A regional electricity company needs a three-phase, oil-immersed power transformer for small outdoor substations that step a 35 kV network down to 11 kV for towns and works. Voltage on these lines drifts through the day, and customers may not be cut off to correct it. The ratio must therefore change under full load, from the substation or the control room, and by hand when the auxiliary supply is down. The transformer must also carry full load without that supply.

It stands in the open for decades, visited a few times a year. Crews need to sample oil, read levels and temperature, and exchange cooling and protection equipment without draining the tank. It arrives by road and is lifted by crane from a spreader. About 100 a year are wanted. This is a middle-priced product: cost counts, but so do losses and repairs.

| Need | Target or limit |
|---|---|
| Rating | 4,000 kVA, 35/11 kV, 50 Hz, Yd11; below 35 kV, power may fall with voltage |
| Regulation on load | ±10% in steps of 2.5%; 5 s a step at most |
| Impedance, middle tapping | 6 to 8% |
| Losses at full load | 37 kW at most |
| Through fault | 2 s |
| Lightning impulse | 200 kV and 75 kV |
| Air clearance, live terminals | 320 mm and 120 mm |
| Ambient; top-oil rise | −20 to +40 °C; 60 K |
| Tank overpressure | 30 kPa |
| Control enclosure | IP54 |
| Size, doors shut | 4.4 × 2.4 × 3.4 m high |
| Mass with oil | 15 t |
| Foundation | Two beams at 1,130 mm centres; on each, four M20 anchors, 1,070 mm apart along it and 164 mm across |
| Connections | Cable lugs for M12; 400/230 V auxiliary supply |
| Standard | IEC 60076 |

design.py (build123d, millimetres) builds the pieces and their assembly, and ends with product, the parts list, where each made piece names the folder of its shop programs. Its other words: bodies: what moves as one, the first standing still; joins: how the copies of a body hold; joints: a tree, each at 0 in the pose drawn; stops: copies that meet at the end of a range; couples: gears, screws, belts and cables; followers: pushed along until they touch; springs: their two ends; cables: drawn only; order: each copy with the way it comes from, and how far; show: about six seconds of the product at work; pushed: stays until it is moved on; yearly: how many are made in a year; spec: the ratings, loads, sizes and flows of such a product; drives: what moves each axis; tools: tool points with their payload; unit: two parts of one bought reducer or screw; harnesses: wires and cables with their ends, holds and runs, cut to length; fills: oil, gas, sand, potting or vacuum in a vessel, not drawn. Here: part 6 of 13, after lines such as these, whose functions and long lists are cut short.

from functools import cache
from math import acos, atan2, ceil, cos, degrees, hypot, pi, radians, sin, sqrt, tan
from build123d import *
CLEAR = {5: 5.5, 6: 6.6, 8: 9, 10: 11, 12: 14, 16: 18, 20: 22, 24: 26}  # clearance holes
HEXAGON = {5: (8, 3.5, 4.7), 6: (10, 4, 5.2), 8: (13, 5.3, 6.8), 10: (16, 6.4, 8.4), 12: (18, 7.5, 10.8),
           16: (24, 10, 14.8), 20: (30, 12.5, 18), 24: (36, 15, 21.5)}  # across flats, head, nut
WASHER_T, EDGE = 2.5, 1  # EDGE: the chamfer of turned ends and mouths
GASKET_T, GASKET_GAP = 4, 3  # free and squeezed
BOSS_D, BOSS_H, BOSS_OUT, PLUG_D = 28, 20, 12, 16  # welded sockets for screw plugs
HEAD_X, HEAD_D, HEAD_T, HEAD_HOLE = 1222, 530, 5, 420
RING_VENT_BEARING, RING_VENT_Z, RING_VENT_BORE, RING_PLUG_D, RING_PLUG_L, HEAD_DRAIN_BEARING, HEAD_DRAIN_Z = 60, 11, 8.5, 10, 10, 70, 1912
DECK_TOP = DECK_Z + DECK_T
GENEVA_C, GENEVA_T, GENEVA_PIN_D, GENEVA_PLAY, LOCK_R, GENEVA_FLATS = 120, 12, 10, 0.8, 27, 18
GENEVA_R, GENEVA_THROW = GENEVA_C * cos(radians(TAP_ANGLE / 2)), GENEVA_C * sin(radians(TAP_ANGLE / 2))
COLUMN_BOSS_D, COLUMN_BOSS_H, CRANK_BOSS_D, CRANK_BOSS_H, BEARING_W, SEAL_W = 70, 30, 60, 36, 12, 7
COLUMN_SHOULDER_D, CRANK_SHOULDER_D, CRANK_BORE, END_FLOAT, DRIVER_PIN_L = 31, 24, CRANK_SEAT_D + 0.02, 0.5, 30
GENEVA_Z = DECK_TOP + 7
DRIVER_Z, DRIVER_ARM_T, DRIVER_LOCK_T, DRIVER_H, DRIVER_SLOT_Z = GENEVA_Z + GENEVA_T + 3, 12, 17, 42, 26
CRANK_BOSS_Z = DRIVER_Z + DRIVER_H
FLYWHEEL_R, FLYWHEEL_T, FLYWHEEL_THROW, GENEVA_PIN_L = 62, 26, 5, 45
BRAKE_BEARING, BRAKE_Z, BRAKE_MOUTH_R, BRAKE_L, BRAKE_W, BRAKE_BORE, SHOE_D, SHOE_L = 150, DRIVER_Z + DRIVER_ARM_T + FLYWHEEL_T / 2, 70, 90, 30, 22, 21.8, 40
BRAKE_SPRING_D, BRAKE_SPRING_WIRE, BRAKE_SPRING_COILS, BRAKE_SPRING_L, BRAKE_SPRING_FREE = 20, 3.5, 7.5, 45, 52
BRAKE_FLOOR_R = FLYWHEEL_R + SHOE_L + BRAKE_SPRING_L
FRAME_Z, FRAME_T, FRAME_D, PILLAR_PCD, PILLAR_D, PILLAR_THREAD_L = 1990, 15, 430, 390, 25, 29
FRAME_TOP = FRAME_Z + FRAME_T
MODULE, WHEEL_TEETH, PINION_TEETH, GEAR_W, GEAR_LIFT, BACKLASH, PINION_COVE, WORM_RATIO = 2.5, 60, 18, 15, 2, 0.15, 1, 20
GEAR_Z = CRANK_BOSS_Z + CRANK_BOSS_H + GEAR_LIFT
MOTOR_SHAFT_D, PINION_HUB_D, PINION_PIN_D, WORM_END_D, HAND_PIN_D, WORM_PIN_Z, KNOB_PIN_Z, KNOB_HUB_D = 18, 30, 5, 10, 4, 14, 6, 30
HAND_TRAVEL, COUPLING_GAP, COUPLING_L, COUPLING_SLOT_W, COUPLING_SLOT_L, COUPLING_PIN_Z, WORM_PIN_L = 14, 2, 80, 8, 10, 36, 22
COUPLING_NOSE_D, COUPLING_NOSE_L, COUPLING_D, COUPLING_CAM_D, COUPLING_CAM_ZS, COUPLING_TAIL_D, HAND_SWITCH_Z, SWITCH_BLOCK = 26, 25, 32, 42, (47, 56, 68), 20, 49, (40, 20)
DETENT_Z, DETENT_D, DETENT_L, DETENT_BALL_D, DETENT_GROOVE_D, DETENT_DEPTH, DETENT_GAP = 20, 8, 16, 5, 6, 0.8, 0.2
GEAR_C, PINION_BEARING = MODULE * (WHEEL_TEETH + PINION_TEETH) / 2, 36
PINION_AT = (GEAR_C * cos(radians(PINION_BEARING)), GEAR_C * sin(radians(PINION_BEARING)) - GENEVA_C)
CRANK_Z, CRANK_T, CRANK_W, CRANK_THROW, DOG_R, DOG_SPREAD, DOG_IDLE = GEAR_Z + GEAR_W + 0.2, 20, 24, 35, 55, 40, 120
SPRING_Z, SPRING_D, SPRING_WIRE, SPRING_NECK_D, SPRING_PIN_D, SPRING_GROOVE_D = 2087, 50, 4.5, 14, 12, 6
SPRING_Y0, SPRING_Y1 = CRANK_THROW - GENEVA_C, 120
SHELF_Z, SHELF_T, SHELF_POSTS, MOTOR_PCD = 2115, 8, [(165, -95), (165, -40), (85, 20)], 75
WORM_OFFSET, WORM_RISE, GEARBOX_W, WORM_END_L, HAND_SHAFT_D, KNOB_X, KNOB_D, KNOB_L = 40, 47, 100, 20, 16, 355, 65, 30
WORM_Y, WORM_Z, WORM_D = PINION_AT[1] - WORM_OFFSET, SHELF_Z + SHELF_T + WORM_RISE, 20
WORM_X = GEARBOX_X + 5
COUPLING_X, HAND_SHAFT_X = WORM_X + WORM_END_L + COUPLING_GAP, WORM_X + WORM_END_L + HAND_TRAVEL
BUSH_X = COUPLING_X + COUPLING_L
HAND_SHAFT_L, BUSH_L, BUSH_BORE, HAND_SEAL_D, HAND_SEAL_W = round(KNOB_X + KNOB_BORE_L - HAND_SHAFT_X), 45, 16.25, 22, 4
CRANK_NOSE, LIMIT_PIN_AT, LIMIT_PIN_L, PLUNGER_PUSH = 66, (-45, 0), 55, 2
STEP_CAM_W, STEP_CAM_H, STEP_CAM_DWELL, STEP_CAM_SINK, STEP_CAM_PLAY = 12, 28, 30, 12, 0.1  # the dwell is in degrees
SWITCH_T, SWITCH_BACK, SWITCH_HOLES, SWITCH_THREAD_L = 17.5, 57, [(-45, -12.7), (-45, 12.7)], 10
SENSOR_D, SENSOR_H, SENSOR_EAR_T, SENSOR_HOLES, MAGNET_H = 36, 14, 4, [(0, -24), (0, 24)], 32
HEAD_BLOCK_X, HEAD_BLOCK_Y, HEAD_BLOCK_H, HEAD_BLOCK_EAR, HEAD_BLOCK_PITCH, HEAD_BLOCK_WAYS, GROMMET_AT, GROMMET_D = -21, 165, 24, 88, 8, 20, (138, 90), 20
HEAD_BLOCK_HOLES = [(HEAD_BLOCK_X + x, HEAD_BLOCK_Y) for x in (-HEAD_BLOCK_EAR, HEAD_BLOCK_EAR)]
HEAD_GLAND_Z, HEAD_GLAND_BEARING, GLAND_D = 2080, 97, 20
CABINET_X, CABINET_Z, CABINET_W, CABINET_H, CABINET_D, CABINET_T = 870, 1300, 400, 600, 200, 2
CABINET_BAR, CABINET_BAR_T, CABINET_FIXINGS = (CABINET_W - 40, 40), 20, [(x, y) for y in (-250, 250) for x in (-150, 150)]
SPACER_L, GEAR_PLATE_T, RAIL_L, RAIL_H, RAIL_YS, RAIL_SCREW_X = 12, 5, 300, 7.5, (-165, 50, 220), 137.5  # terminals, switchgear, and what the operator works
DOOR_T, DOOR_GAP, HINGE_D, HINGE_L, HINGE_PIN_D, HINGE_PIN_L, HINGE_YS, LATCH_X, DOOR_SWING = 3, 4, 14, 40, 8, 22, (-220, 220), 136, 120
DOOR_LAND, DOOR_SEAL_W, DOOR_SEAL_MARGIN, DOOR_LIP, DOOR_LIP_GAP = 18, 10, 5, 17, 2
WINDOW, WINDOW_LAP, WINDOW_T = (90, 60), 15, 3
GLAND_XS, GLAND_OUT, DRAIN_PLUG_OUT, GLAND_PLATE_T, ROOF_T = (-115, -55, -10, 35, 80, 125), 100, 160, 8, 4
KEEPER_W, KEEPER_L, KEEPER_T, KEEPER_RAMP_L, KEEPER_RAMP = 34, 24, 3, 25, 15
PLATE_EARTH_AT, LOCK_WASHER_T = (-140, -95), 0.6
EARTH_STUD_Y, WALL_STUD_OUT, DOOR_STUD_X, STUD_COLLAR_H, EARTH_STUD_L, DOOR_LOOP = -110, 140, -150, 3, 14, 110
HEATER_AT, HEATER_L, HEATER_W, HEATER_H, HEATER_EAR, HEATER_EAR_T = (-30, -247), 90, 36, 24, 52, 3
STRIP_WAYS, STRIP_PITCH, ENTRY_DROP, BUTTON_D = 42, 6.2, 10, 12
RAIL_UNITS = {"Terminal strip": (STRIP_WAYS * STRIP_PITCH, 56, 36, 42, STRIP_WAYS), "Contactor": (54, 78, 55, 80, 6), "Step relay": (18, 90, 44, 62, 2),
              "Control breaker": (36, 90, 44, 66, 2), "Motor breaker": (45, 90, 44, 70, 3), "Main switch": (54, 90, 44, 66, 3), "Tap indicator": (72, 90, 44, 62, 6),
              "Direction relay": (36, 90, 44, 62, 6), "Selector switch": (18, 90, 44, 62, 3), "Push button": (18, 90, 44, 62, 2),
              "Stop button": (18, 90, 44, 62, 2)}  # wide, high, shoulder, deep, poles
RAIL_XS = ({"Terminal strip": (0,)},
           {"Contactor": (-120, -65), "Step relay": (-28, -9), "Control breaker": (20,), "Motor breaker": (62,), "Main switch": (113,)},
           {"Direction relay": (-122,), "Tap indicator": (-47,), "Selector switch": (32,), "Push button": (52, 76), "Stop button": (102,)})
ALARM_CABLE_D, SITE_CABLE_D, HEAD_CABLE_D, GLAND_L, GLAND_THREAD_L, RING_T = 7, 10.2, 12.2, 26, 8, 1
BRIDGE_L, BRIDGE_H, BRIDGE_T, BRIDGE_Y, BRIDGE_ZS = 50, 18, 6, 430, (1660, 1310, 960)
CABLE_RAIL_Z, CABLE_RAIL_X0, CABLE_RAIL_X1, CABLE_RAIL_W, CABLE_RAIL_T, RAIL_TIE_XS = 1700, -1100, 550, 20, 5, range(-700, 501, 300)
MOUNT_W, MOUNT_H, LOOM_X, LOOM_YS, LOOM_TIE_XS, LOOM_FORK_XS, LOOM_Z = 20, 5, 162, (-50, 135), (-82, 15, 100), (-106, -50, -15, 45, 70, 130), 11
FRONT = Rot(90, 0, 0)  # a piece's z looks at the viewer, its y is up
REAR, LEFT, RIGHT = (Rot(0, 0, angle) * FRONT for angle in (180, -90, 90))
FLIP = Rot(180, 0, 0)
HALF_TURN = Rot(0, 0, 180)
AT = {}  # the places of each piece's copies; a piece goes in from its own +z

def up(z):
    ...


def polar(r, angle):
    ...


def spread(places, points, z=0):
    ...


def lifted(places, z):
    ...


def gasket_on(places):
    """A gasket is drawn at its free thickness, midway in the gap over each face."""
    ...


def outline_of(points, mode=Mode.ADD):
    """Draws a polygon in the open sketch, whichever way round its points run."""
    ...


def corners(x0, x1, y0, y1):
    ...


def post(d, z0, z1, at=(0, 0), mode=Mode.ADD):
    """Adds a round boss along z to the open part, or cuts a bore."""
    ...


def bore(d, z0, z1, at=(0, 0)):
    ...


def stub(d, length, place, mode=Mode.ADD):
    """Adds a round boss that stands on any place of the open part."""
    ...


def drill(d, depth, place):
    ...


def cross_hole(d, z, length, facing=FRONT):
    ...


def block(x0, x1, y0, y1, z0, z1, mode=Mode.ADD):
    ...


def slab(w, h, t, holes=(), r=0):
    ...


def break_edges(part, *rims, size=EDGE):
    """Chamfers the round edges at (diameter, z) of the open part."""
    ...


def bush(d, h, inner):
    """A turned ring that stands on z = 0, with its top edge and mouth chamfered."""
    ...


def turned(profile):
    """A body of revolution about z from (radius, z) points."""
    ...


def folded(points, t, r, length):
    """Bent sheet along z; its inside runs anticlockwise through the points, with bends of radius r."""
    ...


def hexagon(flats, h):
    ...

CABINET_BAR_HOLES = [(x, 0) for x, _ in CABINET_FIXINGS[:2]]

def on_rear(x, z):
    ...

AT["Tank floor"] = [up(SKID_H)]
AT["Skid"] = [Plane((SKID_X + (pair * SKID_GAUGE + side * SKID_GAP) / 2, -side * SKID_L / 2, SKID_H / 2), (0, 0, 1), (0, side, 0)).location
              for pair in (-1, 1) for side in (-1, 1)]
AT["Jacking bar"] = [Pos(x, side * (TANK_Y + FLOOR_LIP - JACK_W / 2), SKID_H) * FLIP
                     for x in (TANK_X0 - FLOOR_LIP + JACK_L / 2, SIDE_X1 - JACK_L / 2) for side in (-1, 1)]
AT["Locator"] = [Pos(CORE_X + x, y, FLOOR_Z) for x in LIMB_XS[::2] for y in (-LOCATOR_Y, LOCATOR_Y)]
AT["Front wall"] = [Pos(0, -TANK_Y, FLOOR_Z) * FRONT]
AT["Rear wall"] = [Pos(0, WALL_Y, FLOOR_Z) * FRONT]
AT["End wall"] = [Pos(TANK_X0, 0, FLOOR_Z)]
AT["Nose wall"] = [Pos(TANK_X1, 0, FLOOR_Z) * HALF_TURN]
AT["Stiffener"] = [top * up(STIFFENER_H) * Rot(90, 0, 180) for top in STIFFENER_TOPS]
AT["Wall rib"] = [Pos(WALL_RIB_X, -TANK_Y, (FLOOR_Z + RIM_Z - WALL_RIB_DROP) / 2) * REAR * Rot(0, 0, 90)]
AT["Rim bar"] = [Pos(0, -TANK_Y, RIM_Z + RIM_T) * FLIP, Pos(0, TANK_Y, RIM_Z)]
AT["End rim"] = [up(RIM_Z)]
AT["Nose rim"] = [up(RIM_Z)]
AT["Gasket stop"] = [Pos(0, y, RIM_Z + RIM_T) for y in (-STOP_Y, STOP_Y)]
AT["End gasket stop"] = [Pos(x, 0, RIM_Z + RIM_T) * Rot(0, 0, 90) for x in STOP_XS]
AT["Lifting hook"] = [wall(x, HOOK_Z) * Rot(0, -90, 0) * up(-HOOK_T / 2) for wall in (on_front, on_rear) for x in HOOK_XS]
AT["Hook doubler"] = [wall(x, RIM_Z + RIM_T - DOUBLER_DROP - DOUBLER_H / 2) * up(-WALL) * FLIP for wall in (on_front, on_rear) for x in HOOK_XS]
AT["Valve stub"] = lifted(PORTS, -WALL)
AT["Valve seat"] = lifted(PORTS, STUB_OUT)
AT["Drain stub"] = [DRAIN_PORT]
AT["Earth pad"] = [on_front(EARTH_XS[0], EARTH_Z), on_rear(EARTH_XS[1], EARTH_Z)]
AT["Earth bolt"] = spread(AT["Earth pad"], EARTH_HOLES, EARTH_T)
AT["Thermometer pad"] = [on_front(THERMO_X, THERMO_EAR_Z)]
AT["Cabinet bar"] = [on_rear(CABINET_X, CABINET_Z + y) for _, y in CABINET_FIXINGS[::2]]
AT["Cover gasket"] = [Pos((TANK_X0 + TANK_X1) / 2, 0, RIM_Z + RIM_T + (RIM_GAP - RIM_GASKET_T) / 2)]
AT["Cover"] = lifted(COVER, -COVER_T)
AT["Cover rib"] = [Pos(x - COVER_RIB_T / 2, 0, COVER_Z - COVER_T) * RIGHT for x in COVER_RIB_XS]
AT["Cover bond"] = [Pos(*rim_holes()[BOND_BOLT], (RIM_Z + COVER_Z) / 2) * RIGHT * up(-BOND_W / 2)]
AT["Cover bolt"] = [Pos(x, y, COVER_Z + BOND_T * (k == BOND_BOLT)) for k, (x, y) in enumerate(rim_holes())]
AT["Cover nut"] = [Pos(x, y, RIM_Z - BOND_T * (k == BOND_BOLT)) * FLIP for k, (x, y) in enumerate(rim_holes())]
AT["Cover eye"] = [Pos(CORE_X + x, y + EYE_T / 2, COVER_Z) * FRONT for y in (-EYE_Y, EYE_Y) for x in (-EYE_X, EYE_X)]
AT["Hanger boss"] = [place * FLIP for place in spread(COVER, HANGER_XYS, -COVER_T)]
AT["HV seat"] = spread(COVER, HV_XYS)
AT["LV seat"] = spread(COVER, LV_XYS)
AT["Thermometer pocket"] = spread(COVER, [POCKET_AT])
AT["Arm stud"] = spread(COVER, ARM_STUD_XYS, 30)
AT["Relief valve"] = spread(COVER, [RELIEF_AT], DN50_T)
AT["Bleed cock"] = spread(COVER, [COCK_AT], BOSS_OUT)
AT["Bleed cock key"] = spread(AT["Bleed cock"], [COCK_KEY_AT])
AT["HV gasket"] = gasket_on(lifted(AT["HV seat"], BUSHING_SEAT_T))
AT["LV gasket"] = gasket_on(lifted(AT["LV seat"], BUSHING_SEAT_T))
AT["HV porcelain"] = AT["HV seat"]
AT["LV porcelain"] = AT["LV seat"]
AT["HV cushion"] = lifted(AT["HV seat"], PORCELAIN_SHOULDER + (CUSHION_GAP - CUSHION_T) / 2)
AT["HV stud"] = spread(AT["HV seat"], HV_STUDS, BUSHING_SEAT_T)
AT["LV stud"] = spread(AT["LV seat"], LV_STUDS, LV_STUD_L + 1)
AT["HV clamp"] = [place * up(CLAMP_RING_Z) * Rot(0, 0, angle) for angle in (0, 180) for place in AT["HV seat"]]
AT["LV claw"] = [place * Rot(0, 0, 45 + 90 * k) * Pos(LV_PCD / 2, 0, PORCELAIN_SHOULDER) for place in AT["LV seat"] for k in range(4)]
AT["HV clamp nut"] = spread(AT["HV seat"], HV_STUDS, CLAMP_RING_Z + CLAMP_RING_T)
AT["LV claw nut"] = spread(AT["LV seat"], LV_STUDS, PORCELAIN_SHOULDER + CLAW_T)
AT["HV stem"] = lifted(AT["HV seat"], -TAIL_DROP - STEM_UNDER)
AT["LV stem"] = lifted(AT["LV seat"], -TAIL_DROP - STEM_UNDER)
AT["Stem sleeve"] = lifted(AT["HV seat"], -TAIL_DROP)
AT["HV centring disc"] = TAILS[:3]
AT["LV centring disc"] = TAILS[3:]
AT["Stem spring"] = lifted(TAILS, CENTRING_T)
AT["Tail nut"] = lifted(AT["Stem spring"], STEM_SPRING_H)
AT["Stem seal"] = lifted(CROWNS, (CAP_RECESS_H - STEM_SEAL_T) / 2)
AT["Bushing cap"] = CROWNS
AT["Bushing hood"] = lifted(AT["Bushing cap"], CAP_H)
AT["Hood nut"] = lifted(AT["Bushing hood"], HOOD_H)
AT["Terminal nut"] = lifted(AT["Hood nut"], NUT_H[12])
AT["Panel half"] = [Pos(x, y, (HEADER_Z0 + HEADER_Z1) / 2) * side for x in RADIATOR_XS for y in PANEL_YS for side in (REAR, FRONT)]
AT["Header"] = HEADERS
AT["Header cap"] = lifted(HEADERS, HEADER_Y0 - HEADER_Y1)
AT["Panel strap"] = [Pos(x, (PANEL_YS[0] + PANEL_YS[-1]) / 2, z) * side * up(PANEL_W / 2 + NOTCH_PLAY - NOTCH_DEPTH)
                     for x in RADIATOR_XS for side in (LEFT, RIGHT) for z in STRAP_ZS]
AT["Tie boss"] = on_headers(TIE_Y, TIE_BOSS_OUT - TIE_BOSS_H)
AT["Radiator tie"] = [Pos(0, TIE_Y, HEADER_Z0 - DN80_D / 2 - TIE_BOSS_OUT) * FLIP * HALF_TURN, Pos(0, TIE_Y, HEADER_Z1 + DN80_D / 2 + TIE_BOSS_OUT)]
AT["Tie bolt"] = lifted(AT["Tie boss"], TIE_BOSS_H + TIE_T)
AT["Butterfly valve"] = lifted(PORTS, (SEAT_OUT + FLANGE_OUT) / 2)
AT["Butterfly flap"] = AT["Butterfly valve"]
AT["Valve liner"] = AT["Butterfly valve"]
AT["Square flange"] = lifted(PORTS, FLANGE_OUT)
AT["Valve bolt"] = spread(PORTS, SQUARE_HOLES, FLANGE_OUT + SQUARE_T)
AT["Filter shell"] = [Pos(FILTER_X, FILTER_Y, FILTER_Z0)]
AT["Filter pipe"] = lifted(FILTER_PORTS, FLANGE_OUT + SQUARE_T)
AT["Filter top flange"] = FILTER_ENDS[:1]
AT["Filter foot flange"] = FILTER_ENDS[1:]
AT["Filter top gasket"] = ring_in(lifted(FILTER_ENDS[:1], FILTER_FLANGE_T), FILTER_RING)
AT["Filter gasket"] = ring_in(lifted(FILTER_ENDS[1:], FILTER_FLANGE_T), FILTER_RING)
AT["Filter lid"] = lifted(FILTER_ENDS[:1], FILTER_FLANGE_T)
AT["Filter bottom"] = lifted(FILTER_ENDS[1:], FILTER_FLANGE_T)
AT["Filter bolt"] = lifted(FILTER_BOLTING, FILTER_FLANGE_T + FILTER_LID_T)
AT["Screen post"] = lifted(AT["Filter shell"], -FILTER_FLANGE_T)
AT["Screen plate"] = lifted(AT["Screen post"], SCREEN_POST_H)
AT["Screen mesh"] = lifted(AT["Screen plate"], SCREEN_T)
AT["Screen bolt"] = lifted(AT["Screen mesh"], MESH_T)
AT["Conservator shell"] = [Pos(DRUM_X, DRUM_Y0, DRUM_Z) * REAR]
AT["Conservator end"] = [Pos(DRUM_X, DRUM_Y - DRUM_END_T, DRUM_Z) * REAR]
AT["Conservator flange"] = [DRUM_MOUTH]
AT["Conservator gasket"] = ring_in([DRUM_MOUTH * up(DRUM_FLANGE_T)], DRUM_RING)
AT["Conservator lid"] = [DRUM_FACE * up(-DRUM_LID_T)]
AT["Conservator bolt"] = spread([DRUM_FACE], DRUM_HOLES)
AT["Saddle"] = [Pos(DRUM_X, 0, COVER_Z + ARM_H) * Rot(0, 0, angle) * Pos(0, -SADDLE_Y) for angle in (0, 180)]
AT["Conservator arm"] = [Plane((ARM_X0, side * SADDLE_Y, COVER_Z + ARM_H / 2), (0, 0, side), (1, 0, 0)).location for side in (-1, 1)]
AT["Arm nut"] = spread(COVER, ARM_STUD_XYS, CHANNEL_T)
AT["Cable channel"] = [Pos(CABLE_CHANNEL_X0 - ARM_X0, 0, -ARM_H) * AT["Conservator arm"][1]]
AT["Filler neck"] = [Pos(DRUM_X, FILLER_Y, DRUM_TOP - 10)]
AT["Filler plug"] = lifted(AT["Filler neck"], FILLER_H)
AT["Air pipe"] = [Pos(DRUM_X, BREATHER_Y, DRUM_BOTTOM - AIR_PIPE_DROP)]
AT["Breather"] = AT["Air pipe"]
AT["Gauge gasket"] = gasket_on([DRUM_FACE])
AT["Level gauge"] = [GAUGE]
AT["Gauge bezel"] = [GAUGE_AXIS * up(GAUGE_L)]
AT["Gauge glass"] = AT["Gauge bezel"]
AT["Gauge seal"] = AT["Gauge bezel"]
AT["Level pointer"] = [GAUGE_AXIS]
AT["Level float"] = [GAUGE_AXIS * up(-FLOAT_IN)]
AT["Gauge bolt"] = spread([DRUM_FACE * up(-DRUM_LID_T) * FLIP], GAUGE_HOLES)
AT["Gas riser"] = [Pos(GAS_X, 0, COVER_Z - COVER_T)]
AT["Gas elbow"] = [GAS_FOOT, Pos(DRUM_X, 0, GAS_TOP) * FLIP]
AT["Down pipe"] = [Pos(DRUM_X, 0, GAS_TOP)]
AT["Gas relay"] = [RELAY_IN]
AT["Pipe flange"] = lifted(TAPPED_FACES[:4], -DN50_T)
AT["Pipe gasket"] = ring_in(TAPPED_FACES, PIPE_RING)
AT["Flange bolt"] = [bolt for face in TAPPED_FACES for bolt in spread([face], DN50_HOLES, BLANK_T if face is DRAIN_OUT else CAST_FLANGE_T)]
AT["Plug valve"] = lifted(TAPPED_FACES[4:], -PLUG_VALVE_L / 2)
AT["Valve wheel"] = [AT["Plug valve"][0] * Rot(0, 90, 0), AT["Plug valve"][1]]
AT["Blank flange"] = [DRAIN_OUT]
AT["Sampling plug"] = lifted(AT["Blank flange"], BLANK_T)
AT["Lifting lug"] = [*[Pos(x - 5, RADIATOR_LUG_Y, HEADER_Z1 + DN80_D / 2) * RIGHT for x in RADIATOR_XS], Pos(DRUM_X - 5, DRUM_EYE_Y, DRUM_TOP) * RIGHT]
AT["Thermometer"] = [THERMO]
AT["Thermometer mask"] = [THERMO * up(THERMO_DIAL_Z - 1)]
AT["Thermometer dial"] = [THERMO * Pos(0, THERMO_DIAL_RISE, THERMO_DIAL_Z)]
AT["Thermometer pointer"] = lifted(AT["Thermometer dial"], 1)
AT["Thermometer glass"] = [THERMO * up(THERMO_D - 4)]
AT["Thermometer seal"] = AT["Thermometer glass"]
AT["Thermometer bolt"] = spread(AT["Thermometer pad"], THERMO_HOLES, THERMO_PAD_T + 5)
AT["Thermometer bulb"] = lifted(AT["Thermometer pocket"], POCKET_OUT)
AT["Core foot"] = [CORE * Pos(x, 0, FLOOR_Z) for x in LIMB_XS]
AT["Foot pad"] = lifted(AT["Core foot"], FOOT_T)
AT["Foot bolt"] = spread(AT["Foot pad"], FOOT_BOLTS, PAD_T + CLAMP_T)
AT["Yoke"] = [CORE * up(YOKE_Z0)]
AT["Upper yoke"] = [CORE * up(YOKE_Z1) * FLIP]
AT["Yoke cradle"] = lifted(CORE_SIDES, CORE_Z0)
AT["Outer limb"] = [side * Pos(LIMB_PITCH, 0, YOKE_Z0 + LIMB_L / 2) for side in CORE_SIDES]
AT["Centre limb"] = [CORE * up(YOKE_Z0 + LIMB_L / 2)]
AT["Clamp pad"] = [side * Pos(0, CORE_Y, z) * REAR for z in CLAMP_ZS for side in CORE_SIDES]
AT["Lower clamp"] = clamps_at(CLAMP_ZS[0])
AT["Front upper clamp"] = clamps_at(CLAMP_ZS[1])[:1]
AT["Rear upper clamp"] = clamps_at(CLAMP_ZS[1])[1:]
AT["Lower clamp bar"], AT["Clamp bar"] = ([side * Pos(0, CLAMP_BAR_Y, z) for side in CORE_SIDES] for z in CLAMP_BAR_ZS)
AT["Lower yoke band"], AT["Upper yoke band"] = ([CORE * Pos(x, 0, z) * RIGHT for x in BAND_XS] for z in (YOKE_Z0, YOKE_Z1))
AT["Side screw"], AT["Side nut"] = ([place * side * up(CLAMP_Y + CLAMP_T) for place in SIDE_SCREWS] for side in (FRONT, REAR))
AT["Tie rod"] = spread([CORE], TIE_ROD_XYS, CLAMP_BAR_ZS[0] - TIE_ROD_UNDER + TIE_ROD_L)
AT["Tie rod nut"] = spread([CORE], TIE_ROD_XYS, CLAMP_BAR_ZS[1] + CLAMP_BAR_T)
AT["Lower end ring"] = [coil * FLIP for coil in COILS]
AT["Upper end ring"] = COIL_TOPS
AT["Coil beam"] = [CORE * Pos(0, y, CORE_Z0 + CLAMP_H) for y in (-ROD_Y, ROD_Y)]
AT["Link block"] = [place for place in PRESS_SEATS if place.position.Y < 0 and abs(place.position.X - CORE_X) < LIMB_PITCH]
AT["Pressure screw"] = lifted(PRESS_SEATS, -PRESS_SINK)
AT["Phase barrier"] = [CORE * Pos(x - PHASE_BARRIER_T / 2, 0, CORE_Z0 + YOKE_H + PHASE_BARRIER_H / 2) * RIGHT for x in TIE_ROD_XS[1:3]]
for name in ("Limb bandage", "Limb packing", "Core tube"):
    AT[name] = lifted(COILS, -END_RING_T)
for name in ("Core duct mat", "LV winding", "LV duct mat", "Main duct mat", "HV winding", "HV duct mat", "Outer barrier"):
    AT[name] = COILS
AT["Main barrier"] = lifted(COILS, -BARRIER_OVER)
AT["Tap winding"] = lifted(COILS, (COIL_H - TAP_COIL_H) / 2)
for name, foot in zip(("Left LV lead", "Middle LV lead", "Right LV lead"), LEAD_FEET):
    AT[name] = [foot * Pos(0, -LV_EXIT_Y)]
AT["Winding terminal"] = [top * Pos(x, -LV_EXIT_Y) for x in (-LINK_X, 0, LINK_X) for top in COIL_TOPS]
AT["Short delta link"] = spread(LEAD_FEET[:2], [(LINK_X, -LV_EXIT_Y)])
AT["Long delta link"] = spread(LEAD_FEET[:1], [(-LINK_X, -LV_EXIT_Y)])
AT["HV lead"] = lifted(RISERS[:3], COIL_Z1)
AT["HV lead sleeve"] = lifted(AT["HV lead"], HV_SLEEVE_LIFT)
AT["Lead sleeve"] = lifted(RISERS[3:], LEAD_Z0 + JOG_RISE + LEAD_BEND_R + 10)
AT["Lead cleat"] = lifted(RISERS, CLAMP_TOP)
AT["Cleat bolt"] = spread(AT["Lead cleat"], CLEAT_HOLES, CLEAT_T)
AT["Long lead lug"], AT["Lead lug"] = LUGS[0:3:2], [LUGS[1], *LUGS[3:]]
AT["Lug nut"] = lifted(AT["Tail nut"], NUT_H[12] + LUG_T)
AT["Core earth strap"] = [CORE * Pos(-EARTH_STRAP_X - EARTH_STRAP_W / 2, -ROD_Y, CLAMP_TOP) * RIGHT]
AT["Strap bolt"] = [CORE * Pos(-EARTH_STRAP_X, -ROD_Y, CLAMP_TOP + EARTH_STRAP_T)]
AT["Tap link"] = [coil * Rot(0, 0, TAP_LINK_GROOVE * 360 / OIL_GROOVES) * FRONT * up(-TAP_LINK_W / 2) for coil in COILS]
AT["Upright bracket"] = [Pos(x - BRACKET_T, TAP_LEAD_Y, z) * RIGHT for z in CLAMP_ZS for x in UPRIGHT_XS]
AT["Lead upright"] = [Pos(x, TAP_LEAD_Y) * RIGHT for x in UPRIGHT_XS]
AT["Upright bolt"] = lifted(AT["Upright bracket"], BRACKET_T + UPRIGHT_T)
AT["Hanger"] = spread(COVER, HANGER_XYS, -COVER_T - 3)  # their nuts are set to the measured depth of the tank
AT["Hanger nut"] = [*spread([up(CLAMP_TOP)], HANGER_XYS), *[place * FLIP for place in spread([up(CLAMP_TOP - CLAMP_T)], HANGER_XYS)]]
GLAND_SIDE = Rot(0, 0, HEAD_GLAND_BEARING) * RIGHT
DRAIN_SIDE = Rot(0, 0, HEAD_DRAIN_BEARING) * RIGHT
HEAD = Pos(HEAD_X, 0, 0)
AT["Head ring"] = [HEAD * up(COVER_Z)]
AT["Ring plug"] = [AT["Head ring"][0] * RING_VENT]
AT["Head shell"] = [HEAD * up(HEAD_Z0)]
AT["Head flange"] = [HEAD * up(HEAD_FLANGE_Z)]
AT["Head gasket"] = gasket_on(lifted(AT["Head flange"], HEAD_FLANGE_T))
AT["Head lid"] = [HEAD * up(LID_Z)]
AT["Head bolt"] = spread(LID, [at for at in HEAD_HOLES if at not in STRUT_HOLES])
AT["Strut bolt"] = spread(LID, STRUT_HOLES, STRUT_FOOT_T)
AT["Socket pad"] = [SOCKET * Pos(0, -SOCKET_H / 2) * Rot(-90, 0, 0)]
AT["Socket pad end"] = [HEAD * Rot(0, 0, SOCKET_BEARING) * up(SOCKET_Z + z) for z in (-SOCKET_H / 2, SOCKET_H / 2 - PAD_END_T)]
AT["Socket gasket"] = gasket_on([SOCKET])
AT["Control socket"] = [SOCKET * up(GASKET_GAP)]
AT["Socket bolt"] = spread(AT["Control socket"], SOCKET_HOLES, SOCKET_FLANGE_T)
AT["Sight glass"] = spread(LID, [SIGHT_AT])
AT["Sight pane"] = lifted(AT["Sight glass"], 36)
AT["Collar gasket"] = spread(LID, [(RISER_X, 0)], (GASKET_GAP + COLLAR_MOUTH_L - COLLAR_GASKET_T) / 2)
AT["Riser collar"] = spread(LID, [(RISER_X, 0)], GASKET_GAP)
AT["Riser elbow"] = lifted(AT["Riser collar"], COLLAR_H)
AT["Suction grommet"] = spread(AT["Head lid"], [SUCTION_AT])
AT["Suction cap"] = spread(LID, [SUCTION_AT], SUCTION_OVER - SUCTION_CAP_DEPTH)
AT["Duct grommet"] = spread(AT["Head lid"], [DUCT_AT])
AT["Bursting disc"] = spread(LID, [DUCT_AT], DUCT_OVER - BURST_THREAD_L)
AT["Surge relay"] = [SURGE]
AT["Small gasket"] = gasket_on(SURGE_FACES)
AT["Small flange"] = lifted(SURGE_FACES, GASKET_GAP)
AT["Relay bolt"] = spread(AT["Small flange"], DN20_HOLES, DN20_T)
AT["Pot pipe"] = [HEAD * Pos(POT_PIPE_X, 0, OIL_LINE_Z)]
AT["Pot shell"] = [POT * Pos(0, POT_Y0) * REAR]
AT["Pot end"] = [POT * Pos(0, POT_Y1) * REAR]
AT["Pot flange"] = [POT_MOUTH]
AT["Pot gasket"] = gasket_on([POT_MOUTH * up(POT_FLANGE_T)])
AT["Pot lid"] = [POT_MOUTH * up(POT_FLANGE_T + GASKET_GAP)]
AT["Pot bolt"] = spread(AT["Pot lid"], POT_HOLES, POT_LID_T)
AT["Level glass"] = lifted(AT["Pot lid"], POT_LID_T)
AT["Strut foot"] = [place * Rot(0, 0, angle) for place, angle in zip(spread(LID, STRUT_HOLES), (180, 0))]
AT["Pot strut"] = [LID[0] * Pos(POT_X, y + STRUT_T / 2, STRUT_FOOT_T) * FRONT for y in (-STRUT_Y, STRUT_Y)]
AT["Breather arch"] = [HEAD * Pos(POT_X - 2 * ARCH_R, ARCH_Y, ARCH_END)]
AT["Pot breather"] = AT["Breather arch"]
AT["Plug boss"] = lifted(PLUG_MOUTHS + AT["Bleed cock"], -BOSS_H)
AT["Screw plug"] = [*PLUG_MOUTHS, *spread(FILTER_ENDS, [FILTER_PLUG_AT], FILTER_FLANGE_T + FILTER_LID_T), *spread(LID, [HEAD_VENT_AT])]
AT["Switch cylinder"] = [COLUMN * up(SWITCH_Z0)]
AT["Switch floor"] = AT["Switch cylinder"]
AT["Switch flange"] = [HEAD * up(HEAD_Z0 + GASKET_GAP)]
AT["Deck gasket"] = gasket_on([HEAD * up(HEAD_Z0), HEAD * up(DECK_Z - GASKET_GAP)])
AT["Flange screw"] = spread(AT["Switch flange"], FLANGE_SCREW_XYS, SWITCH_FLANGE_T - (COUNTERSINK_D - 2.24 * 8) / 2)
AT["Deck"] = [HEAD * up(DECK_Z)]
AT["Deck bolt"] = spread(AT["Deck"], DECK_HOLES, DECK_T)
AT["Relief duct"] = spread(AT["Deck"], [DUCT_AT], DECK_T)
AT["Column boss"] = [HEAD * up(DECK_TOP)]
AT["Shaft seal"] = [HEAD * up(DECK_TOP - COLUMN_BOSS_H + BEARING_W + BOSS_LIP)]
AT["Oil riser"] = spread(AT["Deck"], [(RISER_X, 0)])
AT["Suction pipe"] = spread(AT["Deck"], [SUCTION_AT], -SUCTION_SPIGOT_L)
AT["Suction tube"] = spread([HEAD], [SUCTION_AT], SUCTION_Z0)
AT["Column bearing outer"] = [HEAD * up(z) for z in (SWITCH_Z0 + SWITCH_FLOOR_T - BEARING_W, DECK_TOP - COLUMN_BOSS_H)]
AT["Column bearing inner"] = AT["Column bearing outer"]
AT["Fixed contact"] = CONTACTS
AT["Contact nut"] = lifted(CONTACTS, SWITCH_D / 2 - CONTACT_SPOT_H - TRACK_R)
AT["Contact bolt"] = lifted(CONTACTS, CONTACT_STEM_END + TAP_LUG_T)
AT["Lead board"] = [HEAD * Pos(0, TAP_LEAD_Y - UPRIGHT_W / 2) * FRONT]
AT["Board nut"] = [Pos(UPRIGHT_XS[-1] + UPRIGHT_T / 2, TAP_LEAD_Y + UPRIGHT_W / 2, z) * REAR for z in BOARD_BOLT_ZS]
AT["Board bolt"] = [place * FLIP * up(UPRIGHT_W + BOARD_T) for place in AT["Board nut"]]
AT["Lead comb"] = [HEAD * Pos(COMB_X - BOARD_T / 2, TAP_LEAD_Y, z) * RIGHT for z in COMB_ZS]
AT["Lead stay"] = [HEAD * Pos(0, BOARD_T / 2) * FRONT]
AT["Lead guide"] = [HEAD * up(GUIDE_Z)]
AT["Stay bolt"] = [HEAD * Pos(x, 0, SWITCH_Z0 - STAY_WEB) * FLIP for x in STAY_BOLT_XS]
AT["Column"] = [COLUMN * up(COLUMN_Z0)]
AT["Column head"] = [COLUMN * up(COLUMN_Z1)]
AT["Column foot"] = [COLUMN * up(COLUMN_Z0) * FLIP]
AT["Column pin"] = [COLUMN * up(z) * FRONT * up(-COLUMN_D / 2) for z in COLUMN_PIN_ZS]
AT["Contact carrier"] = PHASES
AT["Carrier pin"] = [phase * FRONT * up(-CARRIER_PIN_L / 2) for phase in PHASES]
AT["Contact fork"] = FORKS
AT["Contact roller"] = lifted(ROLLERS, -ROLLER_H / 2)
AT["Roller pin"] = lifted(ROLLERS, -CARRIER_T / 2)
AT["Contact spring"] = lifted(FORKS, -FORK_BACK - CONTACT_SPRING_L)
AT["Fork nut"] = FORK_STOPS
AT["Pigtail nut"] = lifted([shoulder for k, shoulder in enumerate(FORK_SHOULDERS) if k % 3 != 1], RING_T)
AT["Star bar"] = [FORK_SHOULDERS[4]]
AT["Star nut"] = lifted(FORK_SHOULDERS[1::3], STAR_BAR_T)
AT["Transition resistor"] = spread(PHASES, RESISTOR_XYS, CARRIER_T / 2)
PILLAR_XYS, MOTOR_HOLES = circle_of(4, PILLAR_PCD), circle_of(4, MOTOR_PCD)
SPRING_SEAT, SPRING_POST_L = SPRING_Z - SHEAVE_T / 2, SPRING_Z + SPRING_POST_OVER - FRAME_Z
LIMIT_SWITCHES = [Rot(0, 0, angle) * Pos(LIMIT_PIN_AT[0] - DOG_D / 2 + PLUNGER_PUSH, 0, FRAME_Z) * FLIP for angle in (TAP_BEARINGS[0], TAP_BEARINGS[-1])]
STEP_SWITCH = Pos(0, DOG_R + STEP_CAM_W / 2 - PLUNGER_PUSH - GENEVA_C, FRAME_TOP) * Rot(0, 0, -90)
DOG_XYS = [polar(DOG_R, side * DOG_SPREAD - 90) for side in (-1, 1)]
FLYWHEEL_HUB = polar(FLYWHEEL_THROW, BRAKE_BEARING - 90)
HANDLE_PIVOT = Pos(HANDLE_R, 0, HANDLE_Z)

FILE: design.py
@cache
def make_switch_plunger():
    with BuildPart() as part:
        stub(7, 27, Pos(-35, 0, SWITCH_T / 2) * RIGHT)
        post(12, SWITCH_T / 2 - 4, SWITCH_T / 2 + 4, (-6, 0))  # roller
    return part.part


@cache
def make_position_sensor():
    """It reads the magnet on the column's end, and so the tap that is really in circuit."""
    with BuildPart() as part:
        add(slab(12, 2 * SENSOR_HOLES[1][1] + 12, SENSOR_EAR_T, [(4.5, SENSOR_HOLES)], 4))
        post(SENSOR_D, 0, SENSOR_H)
    return part.part


@cache
def make_magnet_bolt():
    with BuildPart() as part:
        post(8, -18, 0)
        post(30, 0, 3)
        add(hexagon(HEXAGON[8][0], MAGNET_H))
    return part.part


@cache
def make_head_terminals():
    with BuildPart() as part:
        add(slab(2 * HEAD_BLOCK_EAR + 14, 28, 4, [(4.5, [(-HEAD_BLOCK_EAR, 0), (HEAD_BLOCK_EAR, 0)])], 3))
        add(slab(HEAD_BLOCK_WAYS * HEAD_BLOCK_PITCH + 2, 28, HEAD_BLOCK_H))
        with Locations(up(HEAD_BLOCK_H)), GridLocations(HEAD_BLOCK_PITCH, 0, HEAD_BLOCK_WAYS, 1):
            Box(3, 5, 8, mode=Mode.SUBTRACT)  # release slots
    return part.part


@cache
def make_grommet(d, t):
    r = d / 2
    return turned([(r - 3, -2), (r + 2, -2), (r + 2, 0), (r, 0), (r, t), (r + 2, t), (r + 2, t + 2), (r - 3, t + 2)])


@cache
def make_gland_boss():
    return bush(BOSS_D, GLAND_THREAD_L, GLAND_D)  # as long as the gland's thread, which lines it


CRANK_AXIS = HEAD * Pos(0, -GENEVA_C)
DRIVER = CRANK_AXIS * up(DRIVER_Z) * HALF_TURN
BRAKE = CRANK_AXIS * up(BRAKE_Z) * Rot(0, 0, BRAKE_BEARING) * LEFT
PINION = HEAD * Pos(*PINION_AT, GEAR_Z) * Rot(0, 0, PINION_BEARING + 180 + 180 / PINION_TEETH)
WORM_END, COUPLING, HAND_SHAFT = (HEAD * Pos(x, WORM_Y, WORM_Z) * RIGHT * HALF_TURN for x in (WORM_X, COUPLING_X, HAND_SHAFT_X))
HAND_SWITCH = Pos(COUPLING_X + HAND_SWITCH_Z, WORM_Y + COUPLING_CAM_D / 2 - PLUNGER_PUSH, WORM_Z - SWITCH_T / 2) * Rot(0, 0, -90)
KNOB = HAND_SHAFT * up(round(KNOB_X - HAND_SHAFT_X))

AT["Geneva wheel"] = [HEAD * up(GENEVA_Z)]
AT["Magnet bolt"] = [HEAD * up(GENEVA_Z + GENEVA_T)]
AT["Position sensor"] = [HEAD * up(FRAME_Z) * FLIP]
AT["Geneva driver"] = [DRIVER]
AT["Geneva pin"] = [DRIVER * Pos(GENEVA_THROW, 0, GENEVA_PIN_L + EDGE - DRIVER_LOCK_T) * FLIP]
AT["Flywheel"] = [DRIVER * Pos(FLYWHEEL_HUB).inverse() * up(DRIVER_ARM_T)]
AT["Brake block"] = [BRAKE * up(-BRAKE_MOUTH_R)]
AT["Brake spring"] = [BRAKE * up(-BRAKE_FLOOR_R)]
AT["Brake shoe"] = lifted(AT["Brake spring"], BRAKE_SPRING_L)
AT["Driver pin"] = [DRIVER * Pos(EDGE - CRANK_SHOULDER_D / 2, 0, DRIVER_SLOT_Z) * RIGHT]
AT["Frame pillar"] = spread([HEAD], PILLAR_XYS, DECK_TOP)
AT["Drive frame"] = [HEAD * up(FRAME_Z)]
AT["Shelf pillar"] = spread([HEAD], SHELF_POSTS, FRAME_TOP)
AT["Pillar bolt"] = spread([HEAD], PILLAR_XYS, FRAME_TOP) + spread([HEAD], SHELF_POSTS, SHELF_Z + SHELF_T)
AT["Crank boss"] = [CRANK_AXIS * up(CRANK_BOSS_Z)]
AT["Crank bearing outer"] = AT["Crank boss"] + lifted(AT["Crank boss"], CRANK_BOSS_H - BEARING_W)
AT["Crank bearing inner"] = AT["Crank bearing outer"]
AT["Crank shaft"] = [DRIVER]
AT["Drive wheel"] = [CRANK_AXIS * up(GEAR_Z)]
AT["Drive dog"] = spread(AT["Drive wheel"], DOG_XYS)
AT["Step cam"] = [AT["Drive wheel"][0] * up(STEP_CAM_SINK) * FLIP * HALF_TURN]
AT["Crank"] = [CRANK_AXIS * up(CRANK_Z)]
AT["Crank dowel"] = [CRANK_AXIS * Pos(20, 0, CRANK_Z + CRANK_T / 2) * LEFT]
AT["Spring post"] = [HEAD * Pos(0, SPRING_Y1, FRAME_Z)]
AT["Spring pin"] = [HEAD * Pos(0, SPRING_Y0, SPRING_SEAT)]
AT["Spring sheave"] = AT["Spring pin"]
AT["Drive spring"] = [HEAD * Pos(0, SPRING_Y0, SPRING_Z) * REAR]
AT["Motor shelf"] = [HEAD * up(SHELF_Z)]
AT["Gear motor"] = spread([HEAD], [PINION_AT], SHELF_Z + SHELF_T)
AT["Motor bolt"] = [place * FLIP for place in spread(AT["Gear motor"], MOTOR_HOLES, -SHELF_T)]
AT["Gear motor shaft"] = [PINION]
AT["Pinion"] = [PINION]
AT["Pinion pin"] = [PINION * up(1.5 * GEAR_W) * FRONT * up(-PINION_HUB_D / 2)]
AT["Worm shaft"] = [WORM_END]
AT["Hand coupling"] = [COUPLING]
AT["Coupling pin"] = [COUPLING * up(COUPLING_PIN_Z) * FRONT * up(-COUPLING_D / 2)]
AT["Hand shaft"] = [HAND_SHAFT]
AT["Worm pin"] = [WORM_END * up(WORM_PIN_Z) * FRONT * up(-WORM_PIN_L / 2)]
AT["Hand knob"] = [KNOB]
AT["Knob handle"] = [KNOB * HANDLE_PIVOT]
AT["Knob pin"] = [KNOB * up(KNOB_PIN_Z) * FRONT * up(-KNOB_HUB_D / 2)]
AT["Hand shaft bush"] = [HEAD * Pos(BUSH_X, WORM_Y, WORM_Z) * RIGHT]
AT["Hand shaft seal"] = lifted(AT["Hand shaft bush"], BUSH_L - HAND_SEAL_W - EDGE)
AT["Detent body"] = [AT["Hand shaft bush"][0] * up(DETENT_Z) * FRONT * up(HAND_SHAFT_D / 2 + DETENT_GAP)]
AT["Detent ball"] = lifted(AT["Detent body"], DETENT_BALL_D / 2 - DETENT_GAP - DETENT_DEPTH)
AT["Bearing spacer"] = lifted(AT["Crank boss"], BEARING_W)
AT["Limit pin"] = spread(AT["Geneva wheel"], [LIMIT_PIN_AT])
AT["Micro switch"] = [HEAD * place for place in (*LIMIT_SWITCHES, STEP_SWITCH, HAND_SWITCH)]
AT["Switch block"] = [HEAD * HAND_SWITCH * Pos(SWITCH_HOLES[0][0], 0, SWITCH_T / 2 - WORM_RISE) * Rot(0, 0, 90)]
AT["Switch plunger"] = [*AT["Micro switch"][:2], AT["Micro switch"][2] * Pos(-PLUNGER_PUSH, 0), AT["Micro switch"][3]]
AT["Switch screw"] = spread(AT["Micro switch"], SWITCH_HOLES, SWITCH_T)
AT["Head terminals"] = [HEAD * Pos(HEAD_BLOCK_X, HEAD_BLOCK_Y, FRAME_TOP)]
AT["Block screw"] = spread([HEAD], HEAD_BLOCK_HOLES, FRAME_TOP + 4) + spread(AT["Position sensor"], SENSOR_HOLES, SENSOR_EAR_T)
AT["Grommet"] = spread(AT["Drive frame"], [GROMMET_AT])
AT["Gland boss"] = [HEAD * up(z) * side * up(HEAD_D / 2 - HEAD_T) for z, side in ((HEAD_GLAND_Z, GLAND_SIDE), (HEAD_DRAIN_Z, DRAIN_SIDE))]

# ---------------------------------------------------------------- marshalling cabinet

RAIL_SCREWS = [(x, y) for y in RAIL_YS for x in (-RAIL_SCREW_X, RAIL_SCREW_X)]
PLATE_THREADS = [*RAIL_SCREWS, PLATE_EARTH_AT]
HEATER_EARS = [(-HEATER_EAR, 0), (HEATER_EAR, 0)]
HEATER_HOLES = [(HEATER_AT[0] + x, HEATER_AT[1]) for x, _ in HEATER_EARS]
KEEPER_LINE = [polar(KEEPER_RAMP_L, 180 - KEEPER_RAMP), (0, 0), (KEEPER_L, 0)]
CABINET_LINE = [(side * (CABINET_W / 2 - CABINET_T), y) for side, y in ((-1, CABINET_D), (-1, CABINET_T), (1, CABINET_T), (1, CABINET_D))]
GLAND_HOLES = [*[(x, GLAND_OUT - CABINET_D / 2) for x in GLAND_XS], (0, DRAIN_PLUG_OUT - CABINET_D / 2)]
DOOR_H = CABINET_H + 2 * ROOF_T
DOOR_LINE = [(CABINET_W / 2 + DOOR_LIP_GAP, -DOOR_LIP), (CABINET_W / 2 + DOOR_LIP_GAP, 0), (-CABINET_W / 2, 0)]
DOORWAY = (CABINET_W - 2 * CABINET_T - 2 * DOOR_LAND, CABINET_H - 2 * DOOR_LAND)
WINDOW_AT = (RAIL_XS[-1]["Tap indicator"][0], RAIL_YS[-1])
CAM_DEPTH = 22


@cache
def make_cabinet_body():
    with BuildPart() as part:
        add(folded(CABINET_LINE, CABINET_T, CABINET_T, CABINET_H))
        for u, v in CABINET_FIXINGS:
            drill(CLEAR[8], CABINET_T, Pos(u, 0, CABINET_H / 2 + v) * REAR)
    return part.part


@cache
def make_cabinet_roof():
    return slab(CABINET_W, CABINET_D, ROOF_T)


def doorway_band(gap, w, t):
    """A flat frame, so wide, that keeps a gap to the edge of the doorway."""
    with BuildPart() as part:
        with BuildSketch():
            Rectangle(*[side + 2 * (gap + w) for side in DOORWAY])
            RectangleRounded(*[side + 2 * gap for side in DOORWAY], 5, mode=Mode.SUBTRACT)
        extrude(amount=t)
    return part.part


@cache
def make_door_frame():
    """Welded flush into the cabinet's mouth, it is the seal's land, with 5 to spare on each side."""
    return doorway_band(0, DOOR_LAND, CABINET_T)


@cache
def make_cabinet_pad():
    return slab(*CABINET_BAR, GASKET_T, [(CLEAR[8], CABINET_BAR_HOLES)], 3)  # it seals the bolt holes in the cabinet's back


@cache
def make_breather_drain():
    with BuildPart() as part:
        post(GLAND_D, -GLAND_THREAD_L, 0)
        add(hexagon(24, 14))
        bore(10, -GLAND_THREAD_L, 10)
        cross_hole(3, 8, 24)
    return part.part


@cache
def make_earth_stud():
    with BuildPart() as part:
        post(14, 0, STUD_COLLAR_H)
        post(6, 0, EARTH_STUD_L)
    return part.part


@cache
def make_gland_plate():
    return slab(CABINET_W, CABINET_D, GLAND_PLATE_T, [(GLAND_D, GLAND_HOLES)])


@cache
def make_cable_gland(cable):
    with BuildPart() as part:  # gland M20, done up on its cable
        post(GLAND_D, -GLAND_THREAD_L, 0)
        add(hexagon(24, 6))
        post(22, 6, GLAND_L)
        bore(14, -GLAND_THREAD_L, GLAND_L / 2)
        bore(cable, 0, GLAND_L)
    return part.part


@cache
def make_gear_plate():
    return slab(CABINET_W - 60, CABINET_H - 60, GEAR_PLATE_T, [(CLEAR[8], CABINET_FIXINGS), (5, PLATE_THREADS), (4, HEATER_HOLES)], 3)


@cache
def make_cabinet_heater():
    with BuildPart() as part:
        add(slab(2 * HEATER_EAR + 14, HEATER_W, HEATER_EAR_T, [(4.5, HEATER_EARS)], 3))
        add(slab(HEATER_L, HEATER_W, HEATER_H))
        with Locations(up(HEATER_H)), GridLocations(7, 0, 10, 1):
            Box(4, HEATER_W, HEATER_H, mode=Mode.SUBTRACT)  # air slots
    return part.part


@cache
def make_din_rail():
    with BuildPart() as part:  # DIN rail 35 x 7.5
        with BuildSketch(Plane.YZ):
            half = [(13.5, 0), (13.5, RAIL_H - 1), (17.5, RAIL_H - 1), (17.5, RAIL_H), (12.5, RAIL_H), (12.5, 1)]
            outline_of([*half, *[(-y, z) for y, z in reversed(half)]])
        extrude(amount=RAIL_L / 2, both=True)
        with BuildSketch(), GridLocations(25, 0, RAIL_L // 25, 1):
            SlotOverall(15, 5.3)
        extrude(amount=1, mode=Mode.SUBTRACT)
    return part.part


def rail_device(name):
    """A unit on a DIN foot, with a row of terminal screws along each shoulder."""
    w, h, shoulder, depth, poles = RAIL_UNITS[name]
    with BuildPart() as part:
        with BuildSketch(Plane.YZ):
            half = [(17.65, 0), (17.65, -1.2), (15.5, -1.2), (15.5, -5), (h / 2, -5), (h / 2, shoulder), (h / 4, shoulder), (h / 4, depth)]
            outline_of([*half, *[(-y, z) for y, z in reversed(half)]])
        extrude(amount=w / 2, both=True)
        with Locations(up(shoulder)), GridLocations(w / poles, 0.75 * h, poles, 2):
            Cylinder(2, 8, mode=Mode.SUBTRACT)
    return part.part


def breaker(name):
    w, _, _, depth, _ = RAIL_UNITS[name]
    with BuildPart() as part:
        add(rail_device(name))
        block(4 - w / 2, w / 2 - 4, 2, 8, depth, depth + 9)  # toggle
    return part.part


@cache
def make_motor_breaker():
    return breaker("Motor breaker")


@cache
def make_control_breaker():
    return breaker("Control breaker")


@cache
def make_main_switch():
    return breaker("Main switch")


@cache
def make_selector_switch():
    return breaker("Selector switch")


@cache
def make_step_relay():
    return rail_device("Step relay")


@cache
def make_direction_relay():
    return rail_device("Direction relay")


@cache
def make_tap_indicator():
    depth = RAIL_UNITS["Tap indicator"][3]
    with BuildPart() as part:
        add(rail_device("Tap indicator"))
        block(-28, 28, -14, 14, depth - 1, depth, Mode.SUBTRACT)  # display
    return part.part


@cache
def make_contactor():
    return rail_device("Contactor")


@cache
def make_terminal_strip():
    return rail_device("Terminal strip")


@cache
def make_push_button():
    with BuildPart() as part:
        add(rail_device("Push button"))
        stub(BUTTON_D, 6, up(RAIL_UNITS["Push button"][3]))
    return part.part

@cache
def make_cabinet_door():
    """The fold along its free edge carries the latch's pull to the corners of the seal."""
    face = up(DOOR_H / 2) * Rot(-90, 0, 0)
    with BuildPart() as part:
        add(folded(DOOR_LINE, DOOR_T, DOOR_T, DOOR_H))
        drill(22, DOOR_T, face * Pos(LATCH_X, 0))
        add(face * Pos(WINDOW_AT) * slab(*WINDOW, DOOR_T, r=5), mode=Mode.SUBTRACT)  # over the tap indicator
    return part.part


@cache
def make_door_pane():
    return slab(*(side + 2 * WINDOW_LAP for side in WINDOW), WINDOW_T, r=5)


@cache
def make_door_seal():
    return doorway_band(DOOR_SEAL_MARGIN, DOOR_SEAL_W, DOOR_GAP + 2)


@cache
def make_hinge_post():
    with BuildPart() as lug:  # it stops the open door
        block(0, 22, -HINGE_D, 0, -15, -1)
        block(HINGE_D / 2, 22, -HINGE_D, 1 - HINGE_D / 2, -1, 15)
    with BuildPart() as part:
        post(HINGE_D, -HINGE_L, 0)
        block(0, HINGE_D / 2 + 1, 0, 40, -HINGE_L, 0)
        post(HINGE_PIN_D, 0, HINGE_PIN_L)
        break_edges(part, (HINGE_PIN_D, HINGE_PIN_L))
        add(Rot(0, 0, -DOOR_SWING) * lug.part)
    return part.part


@cache
def make_hinge_leaf():
    with BuildPart() as part:
        post(HINGE_D, 0, HINGE_L)
        block(0, 40, 1 - HINGE_D / 2, 0, 0, HINGE_L)
        bore(HINGE_PIN_D + 0.1, 0, HINGE_PIN_L + 2)
    return part.part


@cache
def make_latch_housing():
    return turned([(6, -CAM_DEPTH), (11, -CAM_DEPTH), (11, 0), (14, 0), (13, 5), (6, 5)])


@cache
def make_latch_knob():
    with BuildPart() as part:
        post(11.9, -CAM_DEPTH, 5)
        block(-20, 20, -4, 4, 5, 25)
        block(-4, 4, -4, 4, -CAM_DEPTH - 4, 0)
    return part.part


@cache
def make_latch_cam():
    with BuildPart() as part:
        block(-10, 42, -10, 10, -CAM_DEPTH - 4, -CAM_DEPTH)
        top = part.faces().sort_by(Axis.Z)[-1]
        chamfer(top.edges().filter_by(Axis.X), 5.5, 2.5, reference=top)  # ramps that draw the door onto its seal
        block(-4, 4, -4, 4, -CAM_DEPTH - 4, 0, Mode.SUBTRACT)
    return part.part


@cache
def make_latch_keeper():
    return folded(KEEPER_LINE, KEEPER_T, KEEPER_T, KEEPER_W)  # the cam runs up its bent end


CABINET = on_rear(CABINET_X, CABINET_Z) * up(CABINET_BAR_T + GASKET_GAP)
GEAR_PLATE = CABINET * up(CABINET_T + SPACER_L + GEAR_PLATE_T)
DOOR = CABINET * up(CABINET_D + DOOR_GAP + DOOR_T)

AT["Cabinet pad"] = gasket_on(lifted(AT["Cabinet bar"], CABINET_BAR_T))
AT["Cabinet body"] = [CABINET * Pos(0, CABINET_H / 2) * FRONT]
AT["Cabinet roof"] = [CABINET * Pos(0, CABINET_H / 2, CABINET_D / 2) * REAR]
AT["Gland plate"] = [CABINET * Pos(0, -CABINET_H / 2, CABINET_D / 2) * FRONT]
AT["Door frame"] = [CABINET * up(CABINET_D - CABINET_T)]
AT["Plate spacer"] = spread([CABINET], CABINET_FIXINGS, CABINET_T)
AT["Gear plate"] = [GEAR_PLATE * up(-GEAR_PLATE_T)]
AT["Cabinet bolt"] = spread([GEAR_PLATE], CABINET_FIXINGS)
AT["DIN rail"] = spread([GEAR_PLATE], [(0, y) for y in RAIL_YS])
AT["Rail screw"] = spread([GEAR_PLATE], RAIL_SCREWS, 1)
for rail, row in zip(AT["DIN rail"], RAIL_XS):
    for name, xs in row.items():
        AT[name] = spread([rail], [(x, 0) for x in xs], RAIL_H)
AT["Earth screw"] = spread([GEAR_PLATE], [PLATE_EARTH_AT], RING_T)
AT["Earth stud"] = [CABINET * Pos(CABINET_T - CABINET_W / 2, EARTH_STUD_Y, WALL_STUD_OUT) * RIGHT, DOOR * Pos(DOOR_STUD_X, EARTH_STUD_Y, -DOOR_T) * FLIP * Rot(0, 0, -90)]
AT["Earth nut"] = [stud * up(STUD_COLLAR_H + rings * RING_T) for stud, rings in zip(AT["Earth stud"], (2, 1))]
AT["Cabinet heater"] = spread([GEAR_PLATE], [HEATER_AT])
AT["Heater screw"] = spread([GEAR_PLATE], HEATER_HOLES, HEATER_EAR_T)
AT["Cabinet door"] = [DOOR * Pos(0, DOOR_H / 2, -DOOR_T) * FRONT]
AT["Door seal"] = [DOOR * up(-DOOR_T) * FLIP]
AT["Door pane"] = [DOOR * Pos(*WINDOW_AT, -DOOR_T) * FLIP]
AT["Hinge post"] = [DOOR * Pos(-CABINET_W / 2 - HINGE_D / 2 - 1, y) * Rot(-90, 0, 0) for y in HINGE_YS]
AT["Hinge leaf"] = AT["Hinge post"]
AT["Latch housing"] = [DOOR * Pos(LATCH_X, 0)]
AT["Latch nut"] = lifted(AT["Latch housing"], -DOOR_T - 5)
AT["Latch knob"] = AT["Latch housing"]
AT["Latch cam"] = AT["Latch housing"]
AT["Latch keeper"] = [DOOR * Pos(CABINET_W / 2 - CABINET_T, KEEPER_L / 2, KEEPER_T - CAM_DEPTH) * LEFT]

# ---------------------------------------------------------------- cable supports

CABINET_GLANDS = spread(AT["Gland plate"], GLAND_HOLES, GLAND_PLATE_T)


@cache
def make_tie_bridge():
    """It stands on its edge; the middle of its bar is BRIDGE_H high."""
    top = BRIDGE_H + BRIDGE_T / 2
    with BuildPart() as part:
        with BuildSketch(Plane.YZ) as side:
            outline_of(corners(-BRIDGE_L / 2, BRIDGE_L / 2, 0, top))
            fillet(side.vertices().group_by(Axis.Y)[-1], 5)
            with Locations((0, top / 2)):
                SlotOverall(BRIDGE_L - 2 * BRIDGE_T, top - 2 * BRIDGE_T, mode=Mode.SUBTRACT)
        extrude(amount=BRIDGE_T / 2, both=True)
    return part.part


@cache
def make_cable_rail():
    return slab(CABLE_RAIL_X1 - CABLE_RAIL_X0, CABLE_RAIL_W, CABLE_RAIL_T)


@cache
def make_tie_mount():
    with BuildPart() as part:
        add(slab(MOUNT_W, MOUNT_W, 1.5, r=2))
        block(-3, 3, -4.5, 4.5, 0, MOUNT_H)
        block(-3, 3, -2.5, 2.5, 1.5, 3.5, Mode.SUBTRACT)
    return part.part
